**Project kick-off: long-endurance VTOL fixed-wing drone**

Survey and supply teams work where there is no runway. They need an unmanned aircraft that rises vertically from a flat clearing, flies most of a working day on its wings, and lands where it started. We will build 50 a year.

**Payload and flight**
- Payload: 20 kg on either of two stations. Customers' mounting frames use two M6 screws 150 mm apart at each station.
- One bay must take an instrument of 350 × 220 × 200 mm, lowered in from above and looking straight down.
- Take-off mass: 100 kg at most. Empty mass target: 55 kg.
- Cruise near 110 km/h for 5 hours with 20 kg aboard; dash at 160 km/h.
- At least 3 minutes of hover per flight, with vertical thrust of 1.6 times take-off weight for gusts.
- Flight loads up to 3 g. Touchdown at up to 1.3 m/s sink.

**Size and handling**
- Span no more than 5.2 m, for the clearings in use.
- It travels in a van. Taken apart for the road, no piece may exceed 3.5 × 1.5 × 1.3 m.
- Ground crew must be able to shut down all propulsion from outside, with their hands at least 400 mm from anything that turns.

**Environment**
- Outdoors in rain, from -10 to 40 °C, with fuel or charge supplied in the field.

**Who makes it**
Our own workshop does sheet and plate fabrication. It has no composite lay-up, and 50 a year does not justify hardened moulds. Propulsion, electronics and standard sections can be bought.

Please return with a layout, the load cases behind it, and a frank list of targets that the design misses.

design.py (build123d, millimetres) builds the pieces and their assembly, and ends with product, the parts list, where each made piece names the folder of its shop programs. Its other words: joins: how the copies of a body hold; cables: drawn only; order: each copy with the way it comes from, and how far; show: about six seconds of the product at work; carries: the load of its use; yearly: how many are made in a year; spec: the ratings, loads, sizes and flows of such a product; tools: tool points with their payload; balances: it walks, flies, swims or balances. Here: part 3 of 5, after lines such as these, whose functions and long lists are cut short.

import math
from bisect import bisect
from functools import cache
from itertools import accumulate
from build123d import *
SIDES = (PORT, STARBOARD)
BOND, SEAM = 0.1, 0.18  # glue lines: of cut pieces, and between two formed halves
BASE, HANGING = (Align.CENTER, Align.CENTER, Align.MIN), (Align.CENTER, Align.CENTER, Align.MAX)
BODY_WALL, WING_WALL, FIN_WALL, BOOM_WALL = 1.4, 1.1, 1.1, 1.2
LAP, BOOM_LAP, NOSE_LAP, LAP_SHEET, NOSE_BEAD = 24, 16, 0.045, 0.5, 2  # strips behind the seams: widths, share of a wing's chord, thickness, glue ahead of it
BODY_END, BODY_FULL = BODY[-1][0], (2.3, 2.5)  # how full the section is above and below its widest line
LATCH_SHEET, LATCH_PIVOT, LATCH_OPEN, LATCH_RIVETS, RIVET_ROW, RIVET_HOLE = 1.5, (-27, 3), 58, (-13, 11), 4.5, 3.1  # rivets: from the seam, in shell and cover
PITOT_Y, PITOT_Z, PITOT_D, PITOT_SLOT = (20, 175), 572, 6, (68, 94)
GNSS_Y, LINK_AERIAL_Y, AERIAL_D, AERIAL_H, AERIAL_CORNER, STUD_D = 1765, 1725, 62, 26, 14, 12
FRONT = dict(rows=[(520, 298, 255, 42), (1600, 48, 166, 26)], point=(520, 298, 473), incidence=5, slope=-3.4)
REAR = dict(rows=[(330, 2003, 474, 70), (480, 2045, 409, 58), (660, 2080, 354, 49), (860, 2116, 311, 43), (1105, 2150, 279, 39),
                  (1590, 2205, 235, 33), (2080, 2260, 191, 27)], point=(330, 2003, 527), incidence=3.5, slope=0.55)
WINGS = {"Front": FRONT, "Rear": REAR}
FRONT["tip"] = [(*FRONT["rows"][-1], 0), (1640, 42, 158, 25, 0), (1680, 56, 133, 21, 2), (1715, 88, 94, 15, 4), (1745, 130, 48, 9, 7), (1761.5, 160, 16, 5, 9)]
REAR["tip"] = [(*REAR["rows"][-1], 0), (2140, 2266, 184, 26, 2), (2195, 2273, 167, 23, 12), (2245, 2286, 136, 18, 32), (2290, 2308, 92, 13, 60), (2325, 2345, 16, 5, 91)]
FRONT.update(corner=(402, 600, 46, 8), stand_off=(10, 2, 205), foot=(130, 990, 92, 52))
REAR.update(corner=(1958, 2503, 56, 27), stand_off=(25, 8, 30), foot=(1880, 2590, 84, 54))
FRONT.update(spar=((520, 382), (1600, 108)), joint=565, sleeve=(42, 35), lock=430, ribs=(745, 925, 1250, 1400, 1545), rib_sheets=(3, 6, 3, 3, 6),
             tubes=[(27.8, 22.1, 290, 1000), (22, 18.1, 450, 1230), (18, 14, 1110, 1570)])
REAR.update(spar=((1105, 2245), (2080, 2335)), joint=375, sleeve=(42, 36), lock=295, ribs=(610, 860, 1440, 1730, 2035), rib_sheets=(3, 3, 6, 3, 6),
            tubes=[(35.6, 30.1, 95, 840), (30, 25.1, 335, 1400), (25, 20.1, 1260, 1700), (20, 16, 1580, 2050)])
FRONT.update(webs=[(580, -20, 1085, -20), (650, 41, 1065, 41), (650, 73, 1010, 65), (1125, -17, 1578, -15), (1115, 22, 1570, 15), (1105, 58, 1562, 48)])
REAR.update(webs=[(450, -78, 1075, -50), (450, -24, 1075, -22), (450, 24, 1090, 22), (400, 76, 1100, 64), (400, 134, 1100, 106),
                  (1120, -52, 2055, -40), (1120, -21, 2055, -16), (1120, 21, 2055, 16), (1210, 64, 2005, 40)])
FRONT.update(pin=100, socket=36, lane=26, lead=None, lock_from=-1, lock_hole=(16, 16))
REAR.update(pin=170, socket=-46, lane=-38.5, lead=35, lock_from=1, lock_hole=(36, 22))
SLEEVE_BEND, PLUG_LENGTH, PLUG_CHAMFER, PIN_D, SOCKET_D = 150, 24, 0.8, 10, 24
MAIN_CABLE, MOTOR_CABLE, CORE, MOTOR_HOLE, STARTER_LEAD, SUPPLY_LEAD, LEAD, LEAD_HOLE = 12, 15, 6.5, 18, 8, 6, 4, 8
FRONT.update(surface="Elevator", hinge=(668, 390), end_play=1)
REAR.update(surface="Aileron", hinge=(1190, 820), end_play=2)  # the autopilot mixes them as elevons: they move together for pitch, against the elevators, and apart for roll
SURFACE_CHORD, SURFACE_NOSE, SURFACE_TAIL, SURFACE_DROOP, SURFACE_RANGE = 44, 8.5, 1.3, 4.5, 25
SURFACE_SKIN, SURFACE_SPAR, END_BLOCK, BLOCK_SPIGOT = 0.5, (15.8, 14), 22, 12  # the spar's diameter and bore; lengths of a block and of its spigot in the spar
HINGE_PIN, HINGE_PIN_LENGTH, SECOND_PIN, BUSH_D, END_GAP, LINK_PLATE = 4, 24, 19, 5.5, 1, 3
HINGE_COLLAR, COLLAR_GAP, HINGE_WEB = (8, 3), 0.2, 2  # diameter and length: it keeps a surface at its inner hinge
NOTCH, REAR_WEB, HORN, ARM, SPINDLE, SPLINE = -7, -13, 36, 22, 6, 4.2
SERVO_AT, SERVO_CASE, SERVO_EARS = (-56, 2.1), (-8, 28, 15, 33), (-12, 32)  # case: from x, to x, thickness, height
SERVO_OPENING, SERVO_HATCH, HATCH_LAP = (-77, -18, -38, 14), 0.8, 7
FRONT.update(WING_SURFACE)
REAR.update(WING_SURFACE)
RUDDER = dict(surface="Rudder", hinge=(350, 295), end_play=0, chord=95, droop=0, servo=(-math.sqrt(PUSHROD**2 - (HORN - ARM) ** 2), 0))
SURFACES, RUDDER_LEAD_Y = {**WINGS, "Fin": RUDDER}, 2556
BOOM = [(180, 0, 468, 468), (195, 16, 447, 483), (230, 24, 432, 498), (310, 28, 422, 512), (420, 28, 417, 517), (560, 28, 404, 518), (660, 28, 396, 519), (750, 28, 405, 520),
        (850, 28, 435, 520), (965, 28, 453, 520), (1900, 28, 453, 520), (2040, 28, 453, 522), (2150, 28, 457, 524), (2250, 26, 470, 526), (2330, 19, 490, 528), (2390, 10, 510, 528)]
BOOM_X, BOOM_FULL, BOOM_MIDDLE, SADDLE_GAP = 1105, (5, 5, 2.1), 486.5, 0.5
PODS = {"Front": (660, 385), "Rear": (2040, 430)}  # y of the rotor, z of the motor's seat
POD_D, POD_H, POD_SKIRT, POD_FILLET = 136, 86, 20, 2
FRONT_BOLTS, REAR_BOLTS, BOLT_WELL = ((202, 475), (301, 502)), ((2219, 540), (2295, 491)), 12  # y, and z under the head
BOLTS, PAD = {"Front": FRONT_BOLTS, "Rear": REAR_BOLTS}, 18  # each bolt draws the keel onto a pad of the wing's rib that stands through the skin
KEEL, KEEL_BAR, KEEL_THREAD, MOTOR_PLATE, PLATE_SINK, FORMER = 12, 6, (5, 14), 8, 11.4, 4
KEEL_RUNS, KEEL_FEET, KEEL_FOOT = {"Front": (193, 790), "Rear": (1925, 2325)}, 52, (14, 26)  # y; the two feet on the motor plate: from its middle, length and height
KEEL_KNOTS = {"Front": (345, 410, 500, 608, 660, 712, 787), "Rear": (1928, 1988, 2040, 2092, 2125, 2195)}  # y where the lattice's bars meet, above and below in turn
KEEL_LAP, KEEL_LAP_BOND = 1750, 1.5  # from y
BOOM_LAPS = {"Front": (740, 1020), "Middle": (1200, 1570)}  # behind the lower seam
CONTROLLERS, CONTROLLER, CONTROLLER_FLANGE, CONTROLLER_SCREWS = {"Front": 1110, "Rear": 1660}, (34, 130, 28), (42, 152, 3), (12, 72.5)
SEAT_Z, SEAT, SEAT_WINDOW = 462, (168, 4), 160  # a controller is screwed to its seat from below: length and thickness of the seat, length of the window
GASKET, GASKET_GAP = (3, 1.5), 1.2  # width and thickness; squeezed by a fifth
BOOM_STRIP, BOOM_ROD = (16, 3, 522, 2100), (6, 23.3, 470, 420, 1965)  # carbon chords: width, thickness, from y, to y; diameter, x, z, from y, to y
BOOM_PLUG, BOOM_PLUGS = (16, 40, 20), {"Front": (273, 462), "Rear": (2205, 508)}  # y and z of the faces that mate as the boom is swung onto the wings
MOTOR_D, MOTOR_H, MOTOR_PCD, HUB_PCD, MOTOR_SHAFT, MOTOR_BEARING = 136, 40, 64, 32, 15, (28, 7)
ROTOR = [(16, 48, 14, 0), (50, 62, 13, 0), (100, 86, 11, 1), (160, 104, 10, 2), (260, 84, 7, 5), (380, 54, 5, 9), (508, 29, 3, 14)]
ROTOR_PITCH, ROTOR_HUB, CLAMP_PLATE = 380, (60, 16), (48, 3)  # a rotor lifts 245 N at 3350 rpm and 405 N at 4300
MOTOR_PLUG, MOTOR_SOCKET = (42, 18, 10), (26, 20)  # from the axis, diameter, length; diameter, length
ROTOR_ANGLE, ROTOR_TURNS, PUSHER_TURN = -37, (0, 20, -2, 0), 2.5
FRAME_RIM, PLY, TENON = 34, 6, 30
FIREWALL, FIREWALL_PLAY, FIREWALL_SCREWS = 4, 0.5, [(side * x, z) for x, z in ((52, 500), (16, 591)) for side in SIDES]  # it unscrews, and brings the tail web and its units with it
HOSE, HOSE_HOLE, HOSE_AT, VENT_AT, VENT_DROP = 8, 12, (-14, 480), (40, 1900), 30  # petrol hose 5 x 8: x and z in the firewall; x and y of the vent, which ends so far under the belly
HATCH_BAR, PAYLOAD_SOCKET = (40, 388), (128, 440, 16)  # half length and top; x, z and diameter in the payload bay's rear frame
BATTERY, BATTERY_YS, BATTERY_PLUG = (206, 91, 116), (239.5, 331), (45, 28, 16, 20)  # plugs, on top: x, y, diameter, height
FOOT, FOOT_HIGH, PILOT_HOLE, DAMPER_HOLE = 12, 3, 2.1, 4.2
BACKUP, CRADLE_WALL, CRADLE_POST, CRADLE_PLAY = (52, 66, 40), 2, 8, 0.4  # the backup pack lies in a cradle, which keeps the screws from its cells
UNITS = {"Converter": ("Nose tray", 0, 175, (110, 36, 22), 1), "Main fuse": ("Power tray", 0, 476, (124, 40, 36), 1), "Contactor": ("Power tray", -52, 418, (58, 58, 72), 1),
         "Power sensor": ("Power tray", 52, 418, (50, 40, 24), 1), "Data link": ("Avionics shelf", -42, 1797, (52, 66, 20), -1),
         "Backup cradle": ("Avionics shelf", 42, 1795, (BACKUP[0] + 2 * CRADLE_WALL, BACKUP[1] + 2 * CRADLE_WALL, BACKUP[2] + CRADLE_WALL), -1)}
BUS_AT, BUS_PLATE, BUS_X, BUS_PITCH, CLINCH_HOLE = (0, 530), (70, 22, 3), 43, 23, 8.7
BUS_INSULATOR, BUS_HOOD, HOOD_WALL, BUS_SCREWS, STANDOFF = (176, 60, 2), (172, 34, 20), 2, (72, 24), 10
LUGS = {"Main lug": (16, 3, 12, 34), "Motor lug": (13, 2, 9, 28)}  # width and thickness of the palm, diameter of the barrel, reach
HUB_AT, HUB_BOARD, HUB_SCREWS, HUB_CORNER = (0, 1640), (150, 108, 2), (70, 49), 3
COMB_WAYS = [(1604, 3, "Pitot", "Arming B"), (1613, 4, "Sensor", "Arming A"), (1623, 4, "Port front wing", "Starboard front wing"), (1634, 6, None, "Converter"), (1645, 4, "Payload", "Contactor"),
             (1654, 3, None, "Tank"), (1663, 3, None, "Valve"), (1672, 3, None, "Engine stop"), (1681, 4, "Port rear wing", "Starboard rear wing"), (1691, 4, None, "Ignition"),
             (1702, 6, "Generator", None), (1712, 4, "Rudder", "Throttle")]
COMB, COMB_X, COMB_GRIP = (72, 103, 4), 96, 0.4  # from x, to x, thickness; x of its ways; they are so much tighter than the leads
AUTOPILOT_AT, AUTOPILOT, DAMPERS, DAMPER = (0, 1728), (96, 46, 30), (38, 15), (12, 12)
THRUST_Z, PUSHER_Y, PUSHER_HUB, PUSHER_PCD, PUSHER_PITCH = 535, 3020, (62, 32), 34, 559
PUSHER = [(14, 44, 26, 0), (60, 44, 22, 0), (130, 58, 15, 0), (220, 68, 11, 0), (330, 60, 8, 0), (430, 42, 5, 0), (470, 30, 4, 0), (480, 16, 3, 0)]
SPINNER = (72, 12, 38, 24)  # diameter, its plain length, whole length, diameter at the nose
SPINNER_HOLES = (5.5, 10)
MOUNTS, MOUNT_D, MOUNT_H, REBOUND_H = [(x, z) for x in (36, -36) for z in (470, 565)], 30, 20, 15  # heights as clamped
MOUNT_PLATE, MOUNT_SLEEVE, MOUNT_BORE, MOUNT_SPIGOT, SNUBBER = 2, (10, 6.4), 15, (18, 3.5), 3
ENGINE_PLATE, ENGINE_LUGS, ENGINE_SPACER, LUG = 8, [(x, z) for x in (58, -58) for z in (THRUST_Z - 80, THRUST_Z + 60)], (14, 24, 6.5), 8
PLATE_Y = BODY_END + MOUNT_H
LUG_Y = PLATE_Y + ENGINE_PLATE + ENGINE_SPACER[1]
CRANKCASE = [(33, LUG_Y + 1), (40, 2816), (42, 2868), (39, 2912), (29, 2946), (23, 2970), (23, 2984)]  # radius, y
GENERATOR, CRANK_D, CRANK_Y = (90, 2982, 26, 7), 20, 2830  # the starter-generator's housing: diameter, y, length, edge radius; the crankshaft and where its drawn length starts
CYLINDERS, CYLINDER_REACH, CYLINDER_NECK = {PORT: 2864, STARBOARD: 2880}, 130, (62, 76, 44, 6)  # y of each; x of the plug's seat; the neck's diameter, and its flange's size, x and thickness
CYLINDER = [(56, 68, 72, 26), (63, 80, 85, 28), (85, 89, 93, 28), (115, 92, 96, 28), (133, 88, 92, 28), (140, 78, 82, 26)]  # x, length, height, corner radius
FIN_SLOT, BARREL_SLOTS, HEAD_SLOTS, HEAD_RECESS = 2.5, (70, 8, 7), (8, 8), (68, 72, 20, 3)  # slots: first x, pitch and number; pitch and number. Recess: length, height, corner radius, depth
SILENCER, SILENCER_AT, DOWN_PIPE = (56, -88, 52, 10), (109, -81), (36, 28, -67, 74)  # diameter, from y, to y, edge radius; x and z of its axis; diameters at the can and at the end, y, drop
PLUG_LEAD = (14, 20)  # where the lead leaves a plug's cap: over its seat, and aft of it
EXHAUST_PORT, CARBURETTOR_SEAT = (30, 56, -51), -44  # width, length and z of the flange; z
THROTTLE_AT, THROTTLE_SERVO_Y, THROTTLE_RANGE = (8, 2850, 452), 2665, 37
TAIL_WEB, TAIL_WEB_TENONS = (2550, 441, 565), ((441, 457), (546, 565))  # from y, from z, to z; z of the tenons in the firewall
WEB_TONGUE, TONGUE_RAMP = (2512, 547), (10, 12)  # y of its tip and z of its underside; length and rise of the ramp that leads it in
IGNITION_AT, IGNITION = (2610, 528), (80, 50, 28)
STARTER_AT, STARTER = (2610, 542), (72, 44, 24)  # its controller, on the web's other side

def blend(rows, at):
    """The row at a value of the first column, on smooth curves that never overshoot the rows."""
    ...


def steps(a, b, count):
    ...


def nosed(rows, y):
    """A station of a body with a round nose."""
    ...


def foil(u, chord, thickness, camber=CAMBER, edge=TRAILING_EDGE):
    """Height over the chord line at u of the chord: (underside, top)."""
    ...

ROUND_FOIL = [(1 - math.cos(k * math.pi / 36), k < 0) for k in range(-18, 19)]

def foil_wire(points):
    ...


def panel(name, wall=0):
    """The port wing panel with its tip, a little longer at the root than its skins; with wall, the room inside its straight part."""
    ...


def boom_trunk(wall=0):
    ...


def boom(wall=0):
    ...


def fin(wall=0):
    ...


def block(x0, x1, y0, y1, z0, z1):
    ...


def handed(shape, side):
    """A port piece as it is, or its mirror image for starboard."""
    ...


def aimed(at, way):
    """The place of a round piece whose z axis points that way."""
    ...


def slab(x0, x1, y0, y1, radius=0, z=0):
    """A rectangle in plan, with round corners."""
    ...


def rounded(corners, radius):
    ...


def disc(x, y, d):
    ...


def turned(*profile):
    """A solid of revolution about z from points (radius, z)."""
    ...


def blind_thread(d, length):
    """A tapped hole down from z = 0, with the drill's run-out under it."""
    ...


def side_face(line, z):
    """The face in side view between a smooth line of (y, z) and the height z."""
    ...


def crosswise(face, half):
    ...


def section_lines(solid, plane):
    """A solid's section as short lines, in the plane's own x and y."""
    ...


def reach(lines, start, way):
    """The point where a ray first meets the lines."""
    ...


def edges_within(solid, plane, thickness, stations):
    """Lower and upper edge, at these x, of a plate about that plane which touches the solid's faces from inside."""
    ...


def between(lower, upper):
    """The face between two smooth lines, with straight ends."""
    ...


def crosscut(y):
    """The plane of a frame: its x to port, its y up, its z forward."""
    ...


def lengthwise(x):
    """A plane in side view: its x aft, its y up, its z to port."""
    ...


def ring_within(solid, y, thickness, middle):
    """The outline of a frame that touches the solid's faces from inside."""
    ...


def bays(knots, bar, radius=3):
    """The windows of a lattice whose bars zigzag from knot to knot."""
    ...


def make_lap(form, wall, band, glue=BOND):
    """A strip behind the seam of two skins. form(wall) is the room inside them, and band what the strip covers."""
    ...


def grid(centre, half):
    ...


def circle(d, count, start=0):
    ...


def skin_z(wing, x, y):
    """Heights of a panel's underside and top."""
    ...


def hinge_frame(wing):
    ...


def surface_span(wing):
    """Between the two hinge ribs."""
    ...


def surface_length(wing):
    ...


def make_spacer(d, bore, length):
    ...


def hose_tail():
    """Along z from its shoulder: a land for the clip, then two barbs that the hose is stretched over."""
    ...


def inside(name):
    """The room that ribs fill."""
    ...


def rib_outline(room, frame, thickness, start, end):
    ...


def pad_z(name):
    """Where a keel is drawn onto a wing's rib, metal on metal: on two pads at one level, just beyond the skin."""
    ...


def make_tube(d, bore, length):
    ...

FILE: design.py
def make_root_connector(is_plug):
    """Two power and eight signal contacts, which are clipped in once the cable is threaded; the mating face is at z = 0, and a flat keys the plug."""
    nose, play = SOCKET_D / 2 - 2.5, 0 if is_plug else 0.2
    with BuildPart() as half:
        Cylinder(SOCKET_D / 2, 24, align=BASE if is_plug else HANGING)
        chamfer(half.faces().sort_by(Axis.Z)[-1 if is_plug else 0].edges(), 1.5)
        with BuildSketch():
            Circle(nose + play)
            add(slab(-nose, nose, nose - 1.5 + play, SOCKET_D), mode=Mode.SUBTRACT)
        extrude(amount=-8, mode=Mode.ADD if is_plug else Mode.SUBTRACT)
        chamfer(half.faces().sort_by(Axis.Z)[0].edges() if is_plug else half.faces().sort_by(Axis.Z)[-1].inner_wires()[0].edges(), 1)
    return half.part


# ---- control surfaces and their linkage
def surface_lean(chord):
    """Of its two flats, in radians."""
    return math.asin((SURFACE_NOSE - SURFACE_TAIL) / chord)


def surface_outline(chord, depth=0, round_tail=True):
    """A round nose and two flats that run to a small tail; with depth, so far inside."""
    lean = surface_lean(chord)
    nose, tail = (Vector(x + (r - depth) * math.sin(lean), (r - depth) * math.cos(lean)) for x, r in ((0, SURFACE_NOSE), (chord, SURFACE_TAIL)))
    below = lambda p: Vector(p.X, -p.Y)
    end = Edge.make_three_point_arc(below(tail), (chord + SURFACE_TAIL - depth, 0), tail) if round_tail else Edge.make_line(below(tail), tail)
    return Face(Wire([Edge.make_three_point_arc(nose, (depth - SURFACE_NOSE, 0), below(nose)), Edge.make_line(below(nose), below(tail)), end, Edge.make_line(tail, nose)]))


def make_surface(name):
    """The skin: one sheet, bent hot round the spar."""
    chord = SURFACES[name]["chord"]
    with BuildPart() as surface:
        with BuildSketch():
            add(surface_outline(chord))
            add(surface_outline(chord, SURFACE_SKIN), mode=Mode.SUBTRACT)
            with Locations((chord, 0)):  # its two edges end square
                lean = surface_lean(chord)
                Polygon((0, 0), (3 * math.sin(lean), -3 * math.cos(lean)), (6, 0), (3 * math.sin(lean), 3 * math.cos(lean)), align=None, mode=Mode.SUBTRACT)
        extrude(amount=surface_length(SURFACES[name]) / 2, both=True)
    return surface.part


def between_blocks(wing):
    return surface_length(wing) - 2 * (END_BLOCK + BOND)


def make_surface_spar(name):
    with BuildPart() as tube:
        Cylinder(SURFACE_SPAR[0] / 2, between_blocks(SURFACES[name]))
        Hole(SURFACE_SPAR[1] / 2)
    return tube.part


def make_surface_core(name):
    """A wedge from the spar to the trailing edge."""
    with BuildPart() as core:
        with BuildSketch():
            add(surface_outline(SURFACES[name]["chord"], SURFACE_SKIN + BOND, round_tail=False))
            add(slab(-SURFACE_NOSE, SURFACE_SPAR[0] / 2 + BOND, -SURFACE_NOSE, SURFACE_NOSE), mode=Mode.SUBTRACT)
        extrude(amount=between_blocks(SURFACES[name]) / 2, both=True)
    return core.part


def make_end_block(wing):
    """Fills the skin's end from z = 0 inward. Its two pins take the horn's torque into skin and spar."""
    with BuildPart() as end:
        with BuildSketch():
            add(surface_outline(wing["chord"], SURFACE_SKIN + BOND, round_tail=False))
        extrude(amount=END_BLOCK)
        Cylinder(SURFACE_SPAR[1] / 2 - BOND, END_BLOCK + BLOCK_SPIGOT, align=BASE)
        chamfer(end.faces().sort_by(Axis.Z)[-1].edges(), 1)
        with Locations((0, 0), (SECOND_PIN, 0)):
            Hole(HINGE_PIN / 2 + BOND / 2)
    return end.part


def horn_eye(wing):
    """In the surface's own plane; it hangs straight under the hinge."""
    return (HORN * math.sin(math.radians(wing["droop"])), -HORN * math.cos(math.radians(wing["droop"])))


def make_surface_end(wing, with_horn):
    x, y = horn_eye(wing)
    with BuildPart() as end:
        with BuildSketch():
            add(surface_outline(wing["chord"]))
            if with_horn:
                Polygon((4, -4), (x - 4.4, y), (x + 4.2, y - 1.4), (24, -2), align=None)
                add(disc(x, y, 9))
                add(disc(x, y, 3), mode=Mode.SUBTRACT)
            with Locations((0, 0), (SECOND_PIN, 0)):
                Circle(HINGE_PIN / 2 + BOND / 2, mode=Mode.SUBTRACT)
        extrude(amount=LINK_PLATE / 2, both=True)
    return end.part


def servo_seat(x, y, way=1):
    """The cut-out for a servo whose shaft is at (x, y), and its two M3 holes."""
    x0, x1, thickness, _ = SERVO_CASE
    ends = sorted((x + way * (x0 - 0.2), x + way * (x1 + 0.2)))
    return [slab(*ends, y - thickness / 2 - 0.2, y + thickness / 2 + 0.2, 0.5), *(disc(x + way * ear, y, 3) for ear in SERVO_EARS)]


def hinge_rib_frame(wing, inner):
    return hinge_frame(wing).offset(-LINK_PLATE / 2 if inner else surface_span(wing) + LINK_PLATE / 2)


def make_hinge_rib(name, inner):
    """The inner one also carries the servo."""
    wing = SURFACES[name]
    room = fin(FIN_WALL + SEAM) if wing is RUDDER else panel(name, WING_WALL + BOND / 2)
    start = wing["servo"][0] + SERVO_EARS[0] - 6 if inner else NOTCH - 3 if wing is RUDDER else -36
    with BuildPart() as rib:
        with BuildSketch():
            add(rib_outline(room, hinge_rib_frame(wing, inner), LINK_PLATE, start, wing["chord"] - 18))
            Circle(BUSH_D / 2, mode=Mode.SUBTRACT)
            if inner:
                add(servo_seat(*wing["servo"]), mode=Mode.SUBTRACT)
        extrude(amount=LINK_PLATE / 2, both=True)
    return rib.part


def rear_web_frame(wing):
    """x outboard along the hinge, y up."""
    hinge = hinge_frame(wing)
    return Plane(hinge.from_local_coords((REAR_WEB + HINGE_WEB / 2, 0, 0)), x_dir=hinge.z_dir, z_dir=-hinge.x_dir)


def make_rear_web(name):
    """Of the skins' own plastic, so that it grows with them."""
    wing = WINGS[name]
    with BuildPart() as web:
        with BuildSketch():
            add(between(*edges_within(inside(name), rear_web_frame(wing), HINGE_WEB, steps(BOND, surface_span(wing) - BOND, 8))))
        extrude(amount=HINGE_WEB / 2, both=True)
    return web.part


def make_servo_hatch():
    x0, x1, z0, z1 = SERVO_OPENING
    with BuildPart() as hatch:
        with BuildSketch():
            RectangleRounded(x1 - x0 + 2 * HATCH_LAP, z1 - z0 + 2 * HATCH_LAP, 8)
            with Locations((0, (z0 + z1) / 2 - 5.5)):  # the slot for the arm and its rod
                RectangleRounded(x1 - x0 + 2, 14, 4, mode=Mode.SUBTRACT)
        extrude(amount=SERVO_HATCH / 2, both=True)
    return hatch.part


def make_hinge_bush():
    with BuildPart() as bush:
        Cylinder(BUSH_D / 2 + 0.02, LINK_PLATE, align=HANGING)
        Cylinder(4.75, 0.75, align=BASE)
        Hole(HINGE_PIN / 2 + 0.03)
    return bush.part


def make_servo_case():
    """About its shaft; z = 0 is the far face of the rib that it is screwed to."""
    x0, x1, thickness, height = SERVO_CASE
    with BuildPart() as case:
        with BuildSketch(Plane.XY.offset(-0.5)):
            add(slab(x0, x1, -thickness / 2, thickness / 2, 1.5))
        extrude(amount=-height)
        with BuildSketch(Plane.XY.offset(-LINK_PLATE)):
            add(slab(SERVO_EARS[0] - 4, SERVO_EARS[1] + 4, -6, 6, 2))
            with Locations(*((x, 0) for x in SERVO_EARS)):
                Circle(1.7, mode=Mode.SUBTRACT)
        extrude(amount=-2.5)
        Cylinder(SPINDLE / 2 + 0.03, 12, align=HANGING, mode=Mode.SUBTRACT)
    return case.part


def lever_outline():
    """An arm along x with an M3 thread in its end."""
    return disc(0, 0, 10) + rounded([(0, -5), (ARM, -3.5), (ARM, 3.5), (0, 5)], 0) + disc(ARM, 0, 7) - disc(ARM, 0, 3)


def make_servo_output():
    with BuildPart() as output:
        Cylinder(SPINDLE / 2, 12, align=HANGING)
        Cylinder(SPINDLE / 2, END_GAP, align=BASE)
        with BuildSketch(Plane.XY.offset(END_GAP)):  # the spline
            RegularPolygon(SPLINE / 2, 6, major_radius=False)
        extrude(amount=LINK_PLATE - 0.2)
        with Locations((0, 0, END_GAP + LINK_PLATE)):
            Hole(1.5, 8)
    return output.part


def make_servo_arm():
    with BuildPart() as arm:
        with BuildSketch(Plane.XY.offset(END_GAP)):
            add(lever_outline())
            RegularPolygon(SPLINE / 2 + 0.01, 6, major_radius=False, mode=Mode.SUBTRACT)
        extrude(amount=LINK_PLATE)
    return arm.part


def make_pushrod(length):
    with BuildPart() as rod:
        with Locations(aimed((0, 0, 0), (1, 0, 0))):
            Cylinder(1.5, length, align=BASE)
        for x, way in ((0, 1), (length, -1)):  # the two ball links
            with Locations((x, 0, 0)):
                Cylinder(4, 4)
                with Locations((way * 9, 0, 0)):
                    Box(14, 5, 4)
                Hole(2.03)
    return rod.part


def make_link_screw():
    """A shoulder screw; its shoulder seats at z = 0."""
    with BuildPart() as screw:
        Cylinder(1.5, LINK_PLATE, align=HANGING)
        Cylinder(2, 4.4, align=BASE)
        with Locations((0, 0, 4.4)):
            Cylinder(3.25, 2.5, align=BASE)
        with BuildSketch(Plane.XY.offset(6.9)):
            RegularPolygon(1, 6, major_radius=False)
        extrude(amount=-1.8, mode=Mode.SUBTRACT)
    return screw.part


def pushrod_ends(wing):
    """In the hinge frame: the servo arm's eye and the horn's."""
    z = END_GAP + LINK_PLATE + 2.2
    return Vector(wing["servo"][0], wing["servo"][1] - ARM, z), Vector(0, -HORN, z)


# ================================================================ booms. Their pieces are built about the boom's middle plane
def saddle_lines(outboard):
    """Where one half of a port boom is trimmed to the front wing's top and to the rear wing's underside: lines of (y, z)."""
    def across(y):
        half = nosed(BOOM, y)[0]
        return [BOOM_X + outboard * x for x in steps(0 if y < 225 or y > 2000 else half - 6, half, 4)]

    end = max(sum(blend(FRONT["rows"], x)[:2]) for x in (BOOM_X, BOOM_X + outboard * 28)) + 3
    front = [(y, max(skin_z(FRONT, x, y)[1] for x in across(y)) + SADDLE_GAP) for y in steps(BOOM[0][0] - 6, end, 12)]
    start = min(blend(REAR["rows"], x)[0] for x in (BOOM_X, BOOM_X + outboard * 28)) - 2
    rear = [(y, min(skin_z(REAR, x, y + 8 * (1 - t))[0] for x in across(y)) - SADDLE_GAP) for y, t in ((start + 250 * t**1.5, min(2 * t, 0.8)) for t in steps(0, 1, 12))]
    return front, rear


def boom_cuts(outboard):
    """What is routed out of a boom shell, in side view."""
    front, rear = saddle_lines(outboard)
    mouths = [lengthwise(0) * slab(y - POD_D / 2 - 20, y + POD_D / 2 + 20, z - 40, z) for y, z in PODS.values()]
    windows = [lengthwise(0) * slab(y - SEAT_WINDOW / 2, y + SEAT_WINDOW / 2, 430, SEAT_Z, 3.2) for y in CONTROLLERS.values()]
    saddles = [side_face(front, 380), side_face(rear, 560)]
    corners = [min(face.vertices(), key=lambda v: math.dist((v.Y, v.Z), end)) for face, end in zip(saddles, (front[-1], rear[0]))]
    return [*(face.fillet_2d(3.2, [corner]) for face, corner in zip(saddles, corners)), *mouths, *windows]


def bolt_wells():
    """Round wells through the boom's seam: y, from z, to z."""
    return [*((y, z, 530) for y, z in FRONT_BOLTS), (REAR_BOLTS[1][0], 460, REAR_BOLTS[1][1])]


@cache
def port_boom_shell(outboard):
    with BuildPart() as shell:
        add(boom())
        add(block(outboard * SEAM / 2, outboard * 100, 0, 2500, 0, 900), mode=Mode.INTERSECT)
        add([crosswise(face, 100) for face in boom_cuts(outboard)], mode=Mode.SUBTRACT)
        add(boom(BOOM_WALL) & block(-outboard * 3, outboard * 100, 0, 2500, 0, 900), mode=Mode.SUBTRACT)
        for y, z0, z1 in bolt_wells():
            with Locations((0, y, z0)):
                Cylinder(BOLT_WELL / 2, z1 - z0, align=BASE, mode=Mode.SUBTRACT)
    return shell.part


def make_boom_shell(outboard, side):
    return handed(port_boom_shell(outboard), side)


def boom_crown(start, end, count):
    """The line that the boom's strip is bonded along."""
    return [(y, z - BOND) for y, z in edges_within(boom_trunk(BOOM_WALL + BOND), lengthwise(0), BOOM_STRIP[0], steps(start, end, count))[1]]


def keel_feet(name):
    return [PODS[name][0] + s * KEEL_FEET for s in (-1, 1)]


def keel_outline(name):
    """The lattice in the boom's seam that takes a rotor's lift from its motor plate to the wing. It is shut in between the boom's belly and the strip in its crown."""
    wing, (start, end), seat, on_top = WINGS[name], KEEL_RUNS[name], PODS[name][1], name == "Front"
    ys = [start + (end - start) * t ** (1.6 if on_top else 1) for t in steps(0, 1, 28)]
    low, high = edges_within(boom_trunk(BOOM_WALL + SEAM), lengthwise(0), KEEL, ys)
    chord = [(y, z - BOOM_STRIP[1] - BOND) for y, z in boom_crown(*((BOOM_STRIP[2] - 1, end + 1) if on_top else (start - 1, BOOM_STRIP[3] + 1)), 8)]
    top, (foot0, foot1) = lambda y: blend(high, y)[0] - BOOM_STRIP[1] - 0.5, keel_feet(name)
    knots = [(y, blend(low, y)[0] + KEEL_BAR / 2 + 1 if k % 2 else top(y) - KEEL_BAR / 2) for k, y in enumerate(KEEL_KNOTS[name])]
    (y0, y1), pad = (y for y, _ in BOLTS[name]), pad_z(name)
    if on_top:  # clear of the wing, and of the belly behind the motor
        clear = [[(start - 1, 380), (start - 1, pad), (y0 + PAD / 2, pad), (y0 + PAD, pad + 2), (y1 - 2 * PAD, pad - 2), (y1 - PAD, pad - 2), (y1 - PAD / 2, pad), (y1 + PAD / 2, pad),
                  (y1 + PAD, pad - 12), (380, 442), (400, 415), (400, 380)],
                 [(foot1 + KEEL_BAR, 380), (foot1 + KEEL_BAR, knots[-2][1]), (end + 1, knots[-1][1] - 2), (end + 1, 380)]]
        holes = [*(slab(y - BOLT_WELL / 2 - 4 * (y < 220), y + BOLT_WELL / 2, z, 540) for y, z in FRONT_BOLTS), disc(255, 484, 20), *bays([(y1 + PAD + 4, pad - KEEL_BAR), knots[0], (395, 443)], KEEL_BAR)]
    else:
        clear = [[(knots[-2][0] + 4, 540), (knots[-2][0] + 4, top(knots[-2][0])), (2160, pad + 1), (y0 - PAD, pad + 1), (y0 - PAD / 2, pad), (y0 + PAD / 2, pad), (y0 + PAD, pad - 1), (y1 - PAD, pad - 1), (y1 - PAD / 2, pad),
                  (y1 + PAD / 2, pad), (end + 1, pad - 2), (end + 1, 540)], [(foot0 - KEEL_BAR, 380), (foot0 - KEEL_BAR, knots[1][1] - 1), (start - 1, knots[0][1] - 3), (start - 1, 380)]]
        holes = [slab(y1 - BOLT_WELL / 2, y1 + BOLT_WELL / 2, 450, REAR_BOLTS[1][1]), disc(2252, 489, 18)]
    outline = between(low, high) - [between(chord, [(y, 540) for y, _ in chord]), *(rounded(corners, 0) for corners in clear), *bays(knots, KEEL_BAR), *holes]
    if not on_top:
        under = nosed(BOOM, KEEL_LAP)[1] + BOOM_WALL + KEEL_LAP_BOND
        outline += slab(KEEL_LAP, foot0, under, under + KEEL_BAR)
    return outline + [slab(y - KEEL_FOOT[0] / 2, y + KEEL_FOOT[0] / 2, seat + MOTOR_PLATE, seat + MOTOR_PLATE + KEEL_FOOT[1]) for y in (foot0, foot1)]


def make_keel(name):
    with BuildPart() as keel:
        with BuildSketch(lengthwise(0)):
            add(keel_outline(name))
        extrude(amount=KEEL / 2, both=True)
        for k, (y, z) in enumerate(BOLTS[name]):
            with Locations((0, y, z)):
                Cylinder(3 if (name, k) == ("Rear", 0) else 3.3, 200, mode=Mode.SUBTRACT)
        with Locations(*(aimed((0, y, PODS[name][1] + MOTOR_PLATE), (0, 0, -1)) for y in keel_feet(name))):
            add(blind_thread(*KEEL_THREAD), mode=Mode.SUBTRACT)
    return keel.part


def make_motor_plate():
    """Its x runs along the keel, which two countersunk screws hold it to; the motor's socket lies along y."""
    rim, hub = POD_D / 2 - BOOM_WALL - BOND, MOTOR_PCD / 2 + 6.5
    with BuildPart() as plate:
        with BuildSketch():
            Circle(rim)
            Circle(rim - 7, mode=Mode.SUBTRACT)
            Circle(hub)
            Rectangle(2 * rim - 7, 20)
            Rectangle(10, 2 * rim - 7)
            add(disc(0, MOTOR_PLUG[0], MOTOR_SOCKET[0] + 14))
            Circle(hub - 14, mode=Mode.SUBTRACT)
            add(disc(0, MOTOR_PLUG[0], MOTOR_SOCKET[0] + 2 * BOND), mode=Mode.SUBTRACT)
            with Locations(*circle(MOTOR_PCD, 4, 45)):
                Circle(2.5, mode=Mode.SUBTRACT)
        extrude(amount=MOTOR_PLATE)
        with Locations(*(aimed((s * KEEL_FEET, 0, 0), (0, 0, -1)) for s in SIDES)):
            CounterSinkHole(2.75, PLATE_SINK / 2, counter_sink_angle=90)
    return plate.part


def make_motor_socket():
    """Three phases, the rotor's sensor and a thermistor. It is wired before the boom is closed, and the motor plugs in from below."""
    (d, length), nose, depth = MOTOR_SOCKET, MOTOR_PLUG[1] / 2 + 0.3, MOTOR_PLUG[2] + 0.2
    with BuildPart() as socket:
        add(turned((nose + 1, 0), (d / 2, 0), (d / 2, length - 2), (d / 2 - 2, length), (0, length), (0, depth), (nose, depth), (nose, 1)))
    return socket.part


def make_boom_lap(name):
    return make_lap(boom_trunk, BOOM_WALL, block(-BOOM_LAP / 2, BOOM_LAP / 2, *BOOM_LAPS[name], 380, 470))


def make_boom_former():
    with BuildPart() as former:
        with BuildSketch():
            add(Pos(0, -BOOM_MIDDLE) * ring_within(boom_trunk(BOOM_WALL + BOND), 1400, FORMER, BOOM_MIDDLE))
            offset(amount=-BOND / 2)  # it also fits where the boom begins to deepen
            crown = edges_within(boom_trunk(BOOM_WALL + BOND), lengthwise(0), BOOM_STRIP[0], [1400])[1][0][1] - BOOM_MIDDLE
            add(slab(-BOOM_STRIP[0] / 2 - BOND, BOOM_STRIP[0] / 2 + BOND, crown - BOOM_STRIP[1] - 2 * BOND, 50), mode=Mode.SUBTRACT)
            with Locations(*((side * (BOOM_ROD[1] + 5), BOOM_ROD[2] - BOOM_MIDDLE) for side in SIDES)):
                SlotCenterToCenter(10, BOOM_ROD[0] + 2 * BOND, mode=Mode.SUBTRACT)
            with Locations((0, 12)):
                SlotOverall(2 * MOTOR_HOLE, MOTOR_HOLE, mode=Mode.SUBTRACT)
        extrude(amount=FORMER / 2, both=True)
    return former.part


def make_boom_strip():
    """The boom's upper chord, sprung along its crown; it laps the seam and both keels."""
    width, thickness, start, end = BOOM_STRIP
    crown = boom_crown(start, end, 24)
    with BuildPart() as strip:
        with BuildSketch(lengthwise(0)):
            add(between([(y, z - thickness) for y, z in crown], crown))
        extrude(amount=width / 2, both=True)
    return strip.part


def make_boom_rod():
    with BuildPart() as rod:
        Cylinder(BOOM_ROD[0] / 2, BOOM_ROD[4] - BOOM_ROD[3], align=BASE)
    return rod.part


def make_controller_seat():
    half = reach(section_lines(boom_trunk(BOOM_WALL + BOND), crosscut(1400)), (0, SEAT_Z), (1, 0))[0]
    with BuildPart() as seat:
        with BuildSketch():
            RectangleRounded(round(2 * half - BOND, 1), SEAT[0], 1)
            RectangleRounded(CONTROLLER[0] + 1, CONTROLLER[1] + 1, 3.5, mode=Mode.SUBTRACT)
            with Locations(*grid((0, 0), CONTROLLER_SCREWS)):
                Circle(1.5, mode=Mode.SUBTRACT)
        extrude(amount=SEAT[1])
    return seat.part


def make_controller_gasket():
    with BuildPart() as gasket:
        with BuildSketch():
            RectangleRounded(CONTROLLER[0] + 1 + 2 * GASKET[0], CONTROLLER[1] + 1 + 2 * GASKET[0], 3.5 + GASKET[0])
            RectangleRounded(CONTROLLER[0] + 1, CONTROLLER[1] + 1, 3.5, mode=Mode.SUBTRACT)
        extrude(amount=GASKET[1])
    return gasket.part


def make_controller():
    """z = 0 is its seat. The finned flange lies outside, and four bosses stop the gasket's squeeze."""
    (w, l, h), under = CONTROLLER, -GASKET_GAP - CONTROLLER_FLANGE[2]
    with BuildPart() as controller:
        with BuildSketch(Plane.XY.offset(under)):
            RectangleRounded(*CONTROLLER_FLANGE[:2], 3)
        extrude(amount=CONTROLLER_FLANGE[2])
        with BuildSketch(Plane.XY.offset(-GASKET_GAP)):
            RectangleRounded(w, l, 3)
        extrude(amount=h)
        add([block(x - 0.9, x + 0.9, -l / 2, l / 2, under - 5, under) for x in steps(-15, 15, 6)])
        add(block(-15, 15, -15, 15, h - GASKET_GAP, h + 16))  # plugs for supply and motor, mated below the window
        with Locations(*grid((0, 0), CONTROLLER_SCREWS)):
            Cylinder(3, GASKET_GAP, align=HANGING)
            Hole(1.7, 6)
    return controller.part


def make_boom_connector(is_plug):
    """The plug on a keel, or the socket in a wing. Two power and four signal contacts float in it; the mating face is at z = 0."""
    (w, l, h), play = BOOM_PLUG, 0 if is_plug else 0.5
    with BuildPart() as half:
        with BuildSketch():
            RectangleRounded(w, l, 3)
        extrude(amount=h if is_plug else -h)
        with BuildSketch():
            RectangleRounded(w - 6 + 2 * play, l - 6 + 2 * play, 2)
        extrude(amount=-8 - play, mode=Mode.ADD if is_plug else Mode.SUBTRACT)
        chamfer(half.faces().sort_by(Axis.Z)[0].edges() if is_plug else half.faces().sort_by(Axis.Z)[-1].inner_wires()[0].edges(), 1.5)
    return half.part


# ---- lift motors
def make_motor_stator():
    r, seat = MOTOR_D / 2, MOTOR_BEARING[0] / 2
    with BuildPart() as stator:
        add(turned((seat, 0), (r - 1, 0), (r, -1), (r, -7), (r - 3, -7), (r - 3, -5), (44, -5), (44, -11), (49, -11), (49, -28), (41, -28), (41, -5), (18, -5), (18, -31),
                   (seat, -31), (seat, -23), (seat - 2, -23), (seat - 2, -9), (seat, -9)))
        with Locations((0, 0, -19.5)), PolarLocations(55, 18):  # teeth
            Box(14, 6, 15)
        with Locations(*circle(MOTOR_PCD, 4, 45)):
            Hole(2.75, 6)
        with Locations((0, MOTOR_PLUG[0], 0)):  # its plug
            Cylinder(MOTOR_PLUG[1] / 2, MOTOR_PLUG[2], align=BASE)
        chamfer(stator.faces().sort_by(Axis.Z)[-1].edges(), 1)
    return stator.part


def make_motor_winding():
    with BuildPart() as winding:
        add(turned((49, -9.5), (59.5, -9.5), (59.5, -29.5), (49, -29.5)))
        with Locations((0, 0, -19.5)), PolarLocations(55, 18):
            Box(14, 6, 15, mode=Mode.SUBTRACT)
    return winding.part


def make_motor_bearing():
    d, width = MOTOR_BEARING
    with BuildPart() as bearing:
        add(make_tube(d, MOTOR_SHAFT + 0.04, width))
        for z in (0, width - 0.5):  # seals
            add(turned((9.6, z), (12, z), (12, z + 0.5), (9.6, z + 0.5)), mode=Mode.SUBTRACT)
    return bearing.part


def make_motor_bell():
    r, shaft = MOTOR_D / 2, MOTOR_SHAFT / 2
    with BuildPart() as bell:
        add(turned((0, 0), (9.3, 0), (9.3, -1.9), (shaft, -1.9), (shaft, -30.1), (9.3, -30.1), (9.3, -32), (22, -32), (22, -33.5), (r - 2, -33.5), (r - 2, -28), (62.8, -28), (62.8, -11),
                   (r - 2, -11), (r - 2, -8), (r, -8), (r, -33), (r - 4, -37), (26, -37), (24, -MOTOR_H), (5, -MOTOR_H), (5, -MOTOR_H - 8), (0, -MOTOR_H - 8)))
        with BuildSketch(Plane.XY.offset(-38)):  # cooling windows, which also let the driver reach the stator's screws
            with PolarLocations(0, 4, 36 - ROTOR_ANGLE):
                SlotArc(Edge.make_circle(38, start_angle=-18, end_angle=18), 23)
        extrude(amount=6, mode=Mode.SUBTRACT)
        with Locations(*((x, y, -MOTOR_H) for x, y in circle(HUB_PCD, 4))):
            Cylinder(2, 8, align=BASE, mode=Mode.SUBTRACT)
    return bell.part


def blade(rows, pitch, hand):
    """One blade along x. It pushes toward +z when it turns about z in the sense of hand."""
    wires = []
    for t in steps(0, 1, 26):  # closer at root and tip
        radius = rows[0][0] + (rows[-1][0] - rows[0][0]) * (t - math.sin(2 * math.pi * t) / 12)
        chord, thickness, rise = blend(rows, radius)
        angle = math.atan(pitch / (2 * math.pi * radius)) * min(radius / 170, 1) ** 1.6
        points = []
        for u, top in ROUND_FOIL[::2]:
            ahead, h = (0.45 - u) * chord, foil(u, chord, thickness, 0.025 * min(radius / 170, 1), thickness / 4)[top]
            points.append(Vector(radius, hand * (ahead * math.cos(angle) - h * math.sin(angle)), rise + ahead * math.sin(angle) + h * math.cos(angle)))
        wires.append(foil_wire(points))
    return Solid.make_loft(wires)


def make_propeller(rows, pitch, hand, hub, bolts, bolt_d):
    """About the middle of its hub."""
    one = blade(rows, pitch, hand)
    with BuildPart() as propeller:
        Cylinder(hub[0] / 2, hub[1], rotation=(0, 0, 90))
        add([one, Rot(0, 0, 180) * one])
        Hole(5.05)
        with Locations(*bolts):
            Hole(bolt_d / 2)
    return propeller.part


def make_rotor(hand):
    return make_propeller(ROTOR, ROTOR_PITCH, hand, ROTOR_HUB, circle(HUB_PCD, 4), 4.2)


def make_clamp_plate():
    with BuildPart() as plate:
        Cylinder(CLAMP_PLATE[0] / 2, CLAMP_PLATE[1], align=HANGING)
        Hole(5)
        with Locations(*circle(HUB_PCD, 4)):
            Hole(2.25)
    return plate.part


# ================================================================ engine. Its pieces are built about the crankshaft's axis, at the aircraft's y
def along_y(*profile):
    return Rot(-90, 0, 0) * turned(*profile)


def make_engine_plate():
    with BuildPart() as plate:
        with BuildSketch(crosscut(PLATE_Y)) as outline:
            (x, low), (_, high) = ENGINE_LUGS[:2]
            add(slab(-x, x, low, high))
            with Locations(*ENGINE_LUGS, (x - 6, (low + high) / 2), (6 - x, (low + high) / 2)):  # lobes
                Circle(21)
            fillet(outline.vertices(), 8)
            add(slab(-21, 21, low + 9, high - 14, 8), mode=Mode.SUBTRACT)
            with Locations(*ENGINE_LUGS):
                Circle(3.3, mode=Mode.SUBTRACT)
            with Locations(*MOUNTS):
                Circle(MOUNT_SPIGOT[0] / 2, mode=Mode.SUBTRACT)
        extrude(amount=-ENGINE_PLATE)
    return plate.part


def make_engine_spacer():
    return make_spacer(ENGINE_SPACER[0], ENGINE_SPACER[2], ENGINE_SPACER[1])


def make_mount_sleeve():
    """Its flange lies on the firewall, and its length sets the squeeze of both rubbers."""
    with BuildPart() as sleeve:
        Cylinder(MOUNT_D / 2, MOUNT_PLATE, align=BASE)
        Cylinder(MOUNT_SLEEVE[0] / 2, MOUNT_H + ENGINE_PLATE + REBOUND_H - SNUBBER, align=BASE)
        Hole(MOUNT_SLEEVE[1] / 2)
    return sleeve.part


def make_mount_bush():
    """Its flange lies on z = 0, and its spigot locates it in the engine plate."""
    with BuildPart() as bush:
        Cylinder(MOUNT_D / 2, MOUNT_PLATE, align=BASE)
        Cylinder(MOUNT_SPIGOT[0] / 2 - BOND, MOUNT_SPIGOT[1], align=HANGING)
        chamfer(bush.edges().sort_by(Axis.Z)[0], 0.5)
        Hole(MOUNT_BORE / 2)
    return bush.part


def make_cylinder():
    """Along z from the crankshaft's axis, with its x aft. The air passes through slots between its fins, and over the finned head."""
    (neck, flange, flange_at, flange_thickness), (first_slot, pitch, slots), top = CYLINDER_NECK, BARREL_SLOTS, CYLINDER[-1][0]
    with BuildPart() as cylinder:
        for x, length, height, corner in CYLINDER:
            with BuildSketch(Plane.XY.offset(x)):
                RectangleRounded(length, height, corner)
        loft()
        with BuildSketch(Plane.XY.offset(top)):
            RectangleRounded(*HEAD_RECESS[:3])
        extrude(amount=-HEAD_RECESS[3], mode=Mode.SUBTRACT)
        with BuildSketch(Plane.XY.offset(top)):
            with GridLocations(1, HEAD_SLOTS[0], 1, HEAD_SLOTS[1]):
                Rectangle(HEAD_RECESS[0], 2 * FIN_SLOT)
            RectangleRounded(*(size - 2 for size in HEAD_RECESS[:3]), mode=Mode.INTERSECT)
            Circle(11)
        extrude(amount=CYLINDER_REACH - top - 8, mode=Mode.SUBTRACT)
        with Locations(*((0, 0, first_slot + k * pitch) for k in range(slots))):
            Box(120, neck - 6, FIN_SLOT, mode=Mode.SUBTRACT)
        Cylinder(neck / 2, CYLINDER_REACH - 12, align=BASE)
        Cylinder(9, CYLINDER_REACH, align=BASE)
        with BuildSketch(Plane.XY.offset(flange_at)):
            RectangleRounded(flange, flange, 22)
        extrude(amount=flange_thickness)
    return cylinder.part


def make_engine():
    """Crankcase with its lugs, two opposed cylinders, and the round housing of the starter-generator."""
    (d, housing_y, length, edge), (width, port_length, port_z) = GENERATOR, EXHAUST_PORT
    with BuildPart() as engine:
        with BuildSketch(crosscut(LUG_Y)):
            Circle(34)
            for x, z in ENGINE_LUGS:
                add(SlotCenterPoint((x / 2, (z - THRUST_Z) / 2), (x, z - THRUST_Z), 18, mode=Mode.PRIVATE))
            with Locations(*((x, z - THRUST_Z) for x, z in ENGINE_LUGS)):
                Circle(3.3, mode=Mode.SUBTRACT)
        extrude(amount=-LUG)
        with BuildSketch():
            with BuildLine():
                Spline(*CRANKCASE)
                Polyline(CRANKCASE[-1], (0, CRANKCASE[-1][1]), (0, CRANKCASE[0][1]), CRANKCASE[0])
            make_face()
        revolve(axis=Axis.Y)
        with BuildSketch() as housing:
            add(slab(0, d / 2, housing_y, housing_y + length))
            fillet(housing.vertices().group_by(Axis.X)[-1], edge)
        revolve(axis=Axis.Y)
        for side, y in CYLINDERS.items():
            add(Plane((0, y, 0), x_dir=(0, 1, 0), z_dir=(side, 0, 0)).location * make_cylinder())
            with BuildSketch(Plane((side * SILENCER_AT[0], y, port_z))):
                RectangleRounded(width, port_length, 10)
            extrude(amount=14)
        with BuildSketch(Plane((THROTTLE_AT[0] - 21, THROTTLE_AT[1], CARBURETTOR_SEAT))):
            RectangleRounded(40, 42, 8)
        extrude(amount=24)
        add(along_y((0, CRANK_Y), (CRANK_D / 2 + 0.03, CRANK_Y), (CRANK_D / 2 + 0.03, PUSHER_Y), (0, PUSHER_Y)), mode=Mode.SUBTRACT)
    return engine.part

def make_crankshaft():
    """With the flange that carries the pusher."""
    r, flange_y = CRANK_D / 2, GENERATOR[1] + GENERATOR[2] + 1
    with BuildPart() as shaft:
        add(along_y((0, CRANK_Y), (r, CRANK_Y), (r, flange_y), (28, flange_y), (30, flange_y + 2), (30, PUSHER_Y), (5, PUSHER_Y), (5, PUSHER_Y + 26), (0, PUSHER_Y + 26)))
        with Locations(*(aimed((x, PUSHER_Y, z), (0, 1, 0)) for x, z in circle(PUSHER_PCD, 6))):
            Hole(2.5, PUSHER_Y - flange_y + 0.5)
    return shaft.part


def make_silencer():
    """A round can under the cylinder, about the point of its axis below the inlet."""
    (d, start, end, edge), (neck, mouth, pipe_y, drop), (width, length, port_z) = SILENCER, DOWN_PIPE, EXHAUST_PORT
    with BuildPart() as silencer:
        with BuildSketch() as can:
            add(slab(0, d / 2, start, end))
            fillet(can.vertices().group_by(Axis.X)[-1], edge)
        revolve(axis=Axis.Y)
        with BuildSketch():
            RectangleRounded(width, length, 10)
        extrude(amount=port_z - SILENCER_AT[1])
        with Locations((0, pipe_y, 0)):
            Cone(mouth / 2, neck / 2, drop, align=HANGING)
        with Locations((0, pipe_y, -drop)):
            Cylinder(mouth / 2 - 1.5, drop - d / 2, align=BASE, mode=Mode.SUBTRACT)
    return silencer.part


def make_plug_cap():
    """In the head, along z; its lead leaves along x."""
    with BuildPart() as cap:
        Cylinder(8, 20, align=BASE)
        fillet(cap.edges().sort_by(Axis.Z)[-1], 4)
        with Locations(aimed((0, 0, PLUG_LEAD[0]), (1, 0, 0))):
            Cylinder(3.5, PLUG_LEAD[1], align=BASE)
    return cap.part


def carburettor_tail():
    """In line with the hose's way through the firewall."""
    return aimed((HOSE_AT[0], THROTTLE_AT[1] - 21, HOSE_AT[1]), (0, -1, 0))


def make_carburettor():
    x, y, z = THROTTLE_AT[0], THROTTLE_AT[1], THROTTLE_AT[2] - THRUST_Z
    with BuildPart() as carburettor:
        add(block(x - 42, x - 0.5, y - 21, y + 21, z - 16, CARBURETTOR_SEAT))
        with Locations((x - 21, y, z - 16)):  # intake trumpet
            Cone(18, 13, 14, align=HANGING)
            Cylinder(10, 14, align=HANGING, mode=Mode.SUBTRACT)
        add(Pos(0, 0, -THRUST_Z) * carburettor_tail() * hose_tail())
        with Locations(aimed((x, y, z), (1, 0, 0))):
            Cylinder(SPINDLE / 2 + 0.03, 30, align=HANGING, mode=Mode.SUBTRACT)
    return carburettor.part


def make_throttle_lever():
    with BuildPart() as lever:
        with BuildSketch(Plane.XY.offset(END_GAP)):
            add(lever_outline())
        extrude(amount=LINK_PLATE)
        with Locations((0, 0, END_GAP)):
            Cylinder(SPINDLE / 2, 30 + END_GAP, align=HANGING)
    return lever.part


def make_pusher():
    return make_propeller(PUSHER, PUSHER_PITCH, 1, PUSHER_HUB, circle(PUSHER_PCD, 6), 5.2)


def spinner_profile():
    """(radius, z) from the nose back to the face that clamps the propeller."""
    d, plain, length, nose = SPINNER
    return [(nose / 2, length), (d / 2, plain), (d / 2, 0)]


def make_spinner():
    with BuildPart() as spinner:
        add(turned((0, 0), (0, SPINNER[2]), *spinner_profile()))
        with Locations(*((x, y, SPINNER[2]) for x, y in circle(PUSHER_PCD, 6))):
            CounterBoreHole(SPINNER_HOLES[0] / 2, SPINNER_HOLES[1] / 2, SPINNER[2] - SPINNER[1])
    return spinner.part


def web_screws():
    """Of the ignition box, and of the starter's controller."""
    return [(y + s * (size[0] + FOOT) / 2, z) for (y, z), size in ((IGNITION_AT, IGNITION), (STARTER_AT, STARTER)) for s in SIDES]


def make_tail_web():
    """Stands between the firewall and the last frame, and carries the throttle servo, the ignition box and the starter's controller."""
    (front, _, top), (tip, under), (ramp, rise) = TAIL_WEB, WEB_TONGUE, TONGUE_RAMP
    with BuildPart() as web:
        with BuildSketch(lengthwise(THROTTLE_AT[0])):
            add(slab(TAIL_WEB[0], BODY_END - FIREWALL, *TAIL_WEB[1:]))
            add(rounded([(front, top), (tip, top), (tip, under + rise), (tip + ramp, under), (front - ramp, under), (front, under - rise)], 0))
            for low, high in TAIL_WEB_TENONS:
                add(slab(BODY_END - FIREWALL - 1, BODY_END, low, high))
            add(servo_seat(THROTTLE_SERVO_Y, THROTTLE_AT[2], -1), mode=Mode.SUBTRACT)
            add([slab(2562, 2615, 453, 492, 14), slab(2676, 2712, 492, 550, 14)], mode=Mode.SUBTRACT)
            with Locations(*web_screws()):
                Circle(1.5, mode=Mode.SUBTRACT)
        extrude(amount=-LINK_PLATE)
    return web.part


# ================================================================ equipment
def make_unit(size):
    """A case on two screw feet."""
    w, l, h = size
    with BuildPart() as case:
        with BuildSketch():
            RectangleRounded(w, l, 4)
        extrude(amount=h)
        chamfer(case.faces().sort_by(Axis.Z)[-1].edges(), 1.5)
        with BuildSketch():
            RectangleRounded(w + 2 * FOOT, 16, 4)
            with GridLocations(w + FOOT, 1, 2, 1):
                Circle(1.7, mode=Mode.SUBTRACT)
        extrude(amount=FOOT_HIGH)
    return case.part


def make_backup_battery():
    with BuildPart() as pack:
        with BuildSketch():
            RectangleRounded(*BACKUP[:2], 3)
        extrude(amount=BACKUP[2])
    return pack.part


def make_backup_cradle():
    """Holds the pack against the shelf. The leads leave through its windows."""
    width, length, height = BACKUP
    with BuildPart() as cradle:
        add(make_unit(UNITS["Backup cradle"][3]))
        with BuildSketch():
            RectangleRounded(width + CRADLE_PLAY, length + CRADLE_PLAY, 3)
        extrude(amount=height, mode=Mode.SUBTRACT)
        for plane, span in ((Plane.XZ, width), (Plane.YZ, length)):
            with BuildSketch(plane), Locations((0, (height + FOOT_HIGH) / 2)):
                RectangleRounded(span - 2 * CRADLE_POST, height - 2 * CRADLE_POST + FOOT_HIGH, 4)
            extrude(amount=length, both=True, mode=Mode.SUBTRACT)
    return cradle.part


def make_battery():
    with BuildPart() as pack:
        Box(*BATTERY, align=BASE)
        fillet(pack.edges().filter_by(Axis.Z), 5)
        x, y, d, height = BATTERY_PLUG
        with Locations(*((side * x, y, BATTERY[2]) for side in SIDES)):  # anti-spark plugs, plus to port; drawn mated
            Cylinder(d / 2, height, align=BASE)
    return pack.part


def bus_terminals(middle=0):
    return [(middle + k * BUS_PITCH, 0) for k in (-1, 0, 1)]


def make_bus_plate():
    with BuildPart() as plate:
        with BuildSketch():
            RectangleRounded(*BUS_PLATE[:2], 3)
            with Locations(*bus_terminals()):
                Circle(CLINCH_HOLE / 2, mode=Mode.SUBTRACT)
        extrude(amount=BUS_PLATE[2])
    return plate.part


def make_bus_insulator():
    with BuildPart() as plate:
        with BuildSketch():
            RectangleRounded(*BUS_INSULATOR[:2], 3)
            with Locations(*grid((0, 0), BUS_SCREWS)):
                Circle(1.7, mode=Mode.SUBTRACT)
            with Locations(*bus_terminals(BUS_X), *bus_terminals(-BUS_X)):  # the bars' nuts lie in these, and locate them
                Circle(5.7, mode=Mode.SUBTRACT)
        extrude(amount=BUS_INSULATOR[2])
    return plate.part


def make_bus_hood():
    """Covers both bars, with a wall between them; only the lugs' sleeved barrels come out of it."""
    (length, width, height), (main, motor) = BUS_HOOD, (barrel for _, _, barrel, _ in LUGS.values())
    with BuildPart() as hood:
        with BuildSketch():
            RectangleRounded(length, width, 2 * HOOD_WALL)
        extrude(amount=height)
        fillet(hood.edges().group_by(Axis.Z)[-1], 1.5 * HOOD_WALL)
        with BuildSketch():  # lugs for its screws
            with GridLocations(2 * BUS_SCREWS[0], 1, 2, 1):
                SlotCenterToCenter(2 * BUS_SCREWS[1], 12, rotation=90)
        extrude(amount=HOOD_WALL)
        with BuildPart(mode=Mode.SUBTRACT) as rooms:
            with BuildSketch():
                with GridLocations((length - HOOD_WALL) / 2, 1, 2, 1):
                    RectangleRounded((length - 3 * HOOD_WALL) / 2, width - 2 * HOOD_WALL, HOOD_WALL)
            extrude(amount=height - HOOD_WALL)
            fillet(rooms.edges().group_by(Axis.Z)[-1], HOOD_WALL / 2)
        with Locations(*((x, y, HOOD_WALL) for x, y in grid((0, 0), BUS_SCREWS))):
            Hole(1.7, HOOD_WALL)
        notches = [((side * length / 2, 0), main) for side in SIDES] + [((side * x, width / 2), motor) for side in SIDES for x, _ in bus_terminals(BUS_X)[:2]]
        for at, barrel in notches:
            with Locations(at):
                Box(barrel + 2, barrel + 2, BUS_PLATE[2] + barrel + 1, align=BASE, mode=Mode.SUBTRACT)
    return hood.part


def make_lug(name):
    """About its M6 hole; the cable leaves along x."""
    width, thickness, d, reach = LUGS[name]
    with BuildPart() as lug:
        with BuildSketch():
            Circle(width / 2)
            Polygon((0, -width / 2), (width / 2, -width / 2), (width, -d / 4), (width, d / 4), (width / 2, width / 2), (0, width / 2), align=None)
            Circle(3.2, mode=Mode.SUBTRACT)
        extrude(amount=thickness)
        with Locations(aimed((width - 2, 0, d / 2 + 0.2), (1, 0, 0))):
            Cylinder(d / 2, reach - width + 2, align=BASE)
    return lug.part


def make_payload_socket():
    """12 V 3 A, a trigger and a data line. Its flange lies on z = 0."""
    r = PAYLOAD_SOCKET[2] / 2
    with BuildPart() as socket:
        add(turned((0, 1), (r - 2, 1), (r - 2, 9), (r, 9), (r, 2), (r + 3, 2), (r + 3, 0), (r, 0), (r, -20), (0, -20)))
    return socket.part


def make_hub_board():
    with BuildPart() as board:
        with BuildSketch():
            RectangleRounded(*HUB_BOARD[:2], HUB_CORNER)
            with Locations(*grid((0, 0), HUB_SCREWS)):
                Circle(1.6, mode=Mode.SUBTRACT)
        extrude(amount=HUB_BOARD[2])
    return board.part


def make_lead_comb():
    """x from its ways, y as in the aircraft. Each lead is pressed in through a slit."""
    (x0, x1, thickness), ys = COMB, [y for y, *_ in COMB_WAYS]
    with BuildPart() as comb:
        with BuildSketch():
            add(slab(x0 - COMB_X, x1 - COMB_X, ys[0] - 8, ys[-1] + 8, 3))
            for y, d, *_ in COMB_WAYS:
                add([disc(0, y, d - COMB_GRIP), slab(0, x1, y - d / 4, y + d / 4)], mode=Mode.SUBTRACT)
        extrude(amount=thickness / 2, both=True)
    return comb.part


def make_autopilot():
    w, l, h = AUTOPILOT
    with BuildPart() as autopilot:
        with BuildSketch():
            RectangleRounded(w, l, 5)
        extrude(amount=15)
        with BuildSketch(Plane.XY.offset(15)):  # inertial sensors
            RectangleRounded(38, 38, 4)
        extrude(amount=h - 15)
        with Locations(*grid((0, 0), DAMPERS)):
            add(turned((0, 0), (DAMPER_HOLE / 2, 0), (DAMPER_HOLE / 2, 2), (3, 2), (3, 7), (0, 7)), mode=Mode.SUBTRACT)
    return autopilot.part


def make_damper():
    """Its barbed stems are pulled through the shelf and the autopilot's base."""
    (d, h), stem, barb = DAMPER, DAMPER_HOLE / 2 - 0.05, DAMPER_HOLE / 2 + 0.6
    with BuildPart() as damper:
        add(turned((0, -PLY - 4), (1.5, -PLY - 4), (barb, -PLY), (stem, -PLY), (stem, 0), (d / 2 - 1, 0), (d / 2, h / 2), (d / 2 - 1, h), (stem, h), (stem, h + 2), (barb, h + 2), (1.5, h + 6), (0, h + 6)))
    return damper.part


def make_aerial(square):
    with BuildPart() as aerial:
        with BuildSketch():
            add(slab(-AERIAL_D / 2, AERIAL_D / 2, -AERIAL_D / 2, AERIAL_D / 2, AERIAL_CORNER) if square else disc(0, 0, AERIAL_D))
        extrude(amount=AERIAL_H)
        fillet(aerial.edges().group_by(Axis.Z)[-1], 7 if square else 9)
        Cylinder(STUD_D / 2, 14, align=HANGING)
    return aerial.part


def make_arming_switch():
    with BuildPart() as switch:
        Cylinder(9, 4, align=BASE)
        Cylinder(STUD_D / 2, 26, align=HANGING)
        add(block(-3.5, 3.5, -1, 1, -6, 4), mode=Mode.SUBTRACT)  # the key is drawn out before flight
    return switch.part


def make_stop_button():
    """It stays in when it is struck, until it is turned."""
    with BuildPart() as button:
        add(turned((0, 12), (6, 11.5), (10, 9.5), (10, 7), (5, 7), (5, 3), (8, 3), (8, 0), (STUD_D / 2, 0), (STUD_D / 2, -26), (0, -26)))
    return button.part


def make_pitot():
    """Along z from its tip."""
    length = PITOT_Y[1] - PITOT_Y[0]
    with BuildPart() as pitot:
        add(turned((1, 0), (1.8, 0), (PITOT_D / 2, 5), (PITOT_D / 2, length), (0, length), (0, 30), (1, 30)))
    return pitot.part


# ================================================================ standard parts
CAP_HEADS = {3: (5.5, 2.5), 4: (7, 3), 5: (8.5, 4), 6: (10, 5), 8: (13, 6)}  # head diameter, key
LOCK_NUTS = {6: (10, 5.2, 7), 12: (18, 6, 6)}  # across flats, height of the hexagon, whole height


@cache
def make_cap_screw(d, length):
    head, key = CAP_HEADS[d]
    with BuildPart() as screw:
        add(turned((0, -length), (0.4 * d, -length), (d / 2, 0.1 * d - length), (d / 2, 0), (head / 2, 0), (head / 2, 0.9 * d), (head / 2 - 0.08 * d, d), (0, d)))
        with BuildSketch(Plane.XY.offset(d)):
            RegularPolygon(key / 2, 6, major_radius=False)
        extrude(amount=-0.55 * d, mode=Mode.SUBTRACT)
    return screw.part


def make_button_screw(length):
    with BuildPart() as screw:
        add(turned((0, -length), (1.55, -length), (2, 0.5 - length), (2, 0), (3.8, 0), (3.8, 0.4), (3.2, 1.3), (1.6, 2.2), (0, 2.2)))
        with BuildSketch(Plane.XY.offset(2.2)):
            RegularPolygon(1.25, 6, major_radius=False)
        extrude(amount=-1.3, mode=Mode.SUBTRACT)
    return screw.part


def make_countersunk_screw(length):
    with BuildPart() as screw:
        add(turned((0, -length), (2, -length), (2.5, 0.5 - length), (2.5, -3.1), (5.6, 0), (0, 0)))
        with BuildSketch():
            RegularPolygon(1.5, 6, major_radius=False)
        extrude(amount=-1.9, mode=Mode.SUBTRACT)
    return screw.part


def make_blind_rivet():
    """As set, without the stub of its mandrel."""
    grip = LATCH_SHEET + BODY_WALL + 0.15
    with BuildPart() as rivet:
        add(turned((1, 1.3), (2, 1.1), (3.15, 0.45), (3.15, 0), (1.5, 0), (1.5, -grip), (2.15, -grip - 0.7), (2.15, -grip - 1.5), (1.6, -grip - 3), (1, -grip - 3)))
    return rivet.part


def make_clinch_nut():
    with BuildPart() as nut:
        add(turned((3, -0.9), (CLINCH_HOLE / 2, -0.9), (CLINCH_HOLE / 2, 0), (5.5, 0), (5.5, 4), (3, 4)))
    return nut.part


def make_tapping_screw(length):
    with BuildPart() as screw:
        add(turned((0, -length), (0.3, -length), (1.45, 2.3 - length), (1.45, 0), (2.75, 0), (2.75, 1.4), (1.8, 2.4), (0, 2.4)))
        add([block(-1.4, 1.4, -0.35, 0.35, 1.1, 3), block(-0.35, 0.35, -1.4, 1.4, 1.1, 3)], mode=Mode.SUBTRACT)
    return screw.part


def make_nut(d):
    flats, hexagon, height = LOCK_NUTS[d]
    with BuildPart() as nut:
        with BuildSketch():
            RegularPolygon(flats / 2, 6, major_radius=False)
        extrude(amount=hexagon)
        Cylinder(0.46 * flats, height, align=BASE)
        Hole(d / 2)
    return nut.part


def make_washer(d):
    return make_tube(2 * d, d + 0.4, 1.6)


def make_dowel(d, length):
    with BuildPart() as dowel:
        Cylinder(d / 2, length, align=BASE)
        chamfer(dowel.edges().filter_by(GeomType.CIRCLE), d / 10)
    return dowel.part


# ================================================================ where the copies stand
HERE, UP, DOWN, AFT, AHEAD = Location(), Vector(0, 0, 1), Vector(0, 0, -1), Vector(0, 1, 0), Vector(0, -1, 0)
ON_BOOMS, ON_CRANK = [Pos(s * BOOM_X, 0, 0) for s in SIDES], Pos(0, 0, THRUST_Z)
PANELS = [(name, side) for name in WINGS for side in SIDES]  # in the order of their shared pieces' numbers
MOTORS = [Pos(s * BOOM_X, *PODS[name]) * Rot(0, 0, -90 * s) for name, s in PANELS]  # their plugs lie outboard
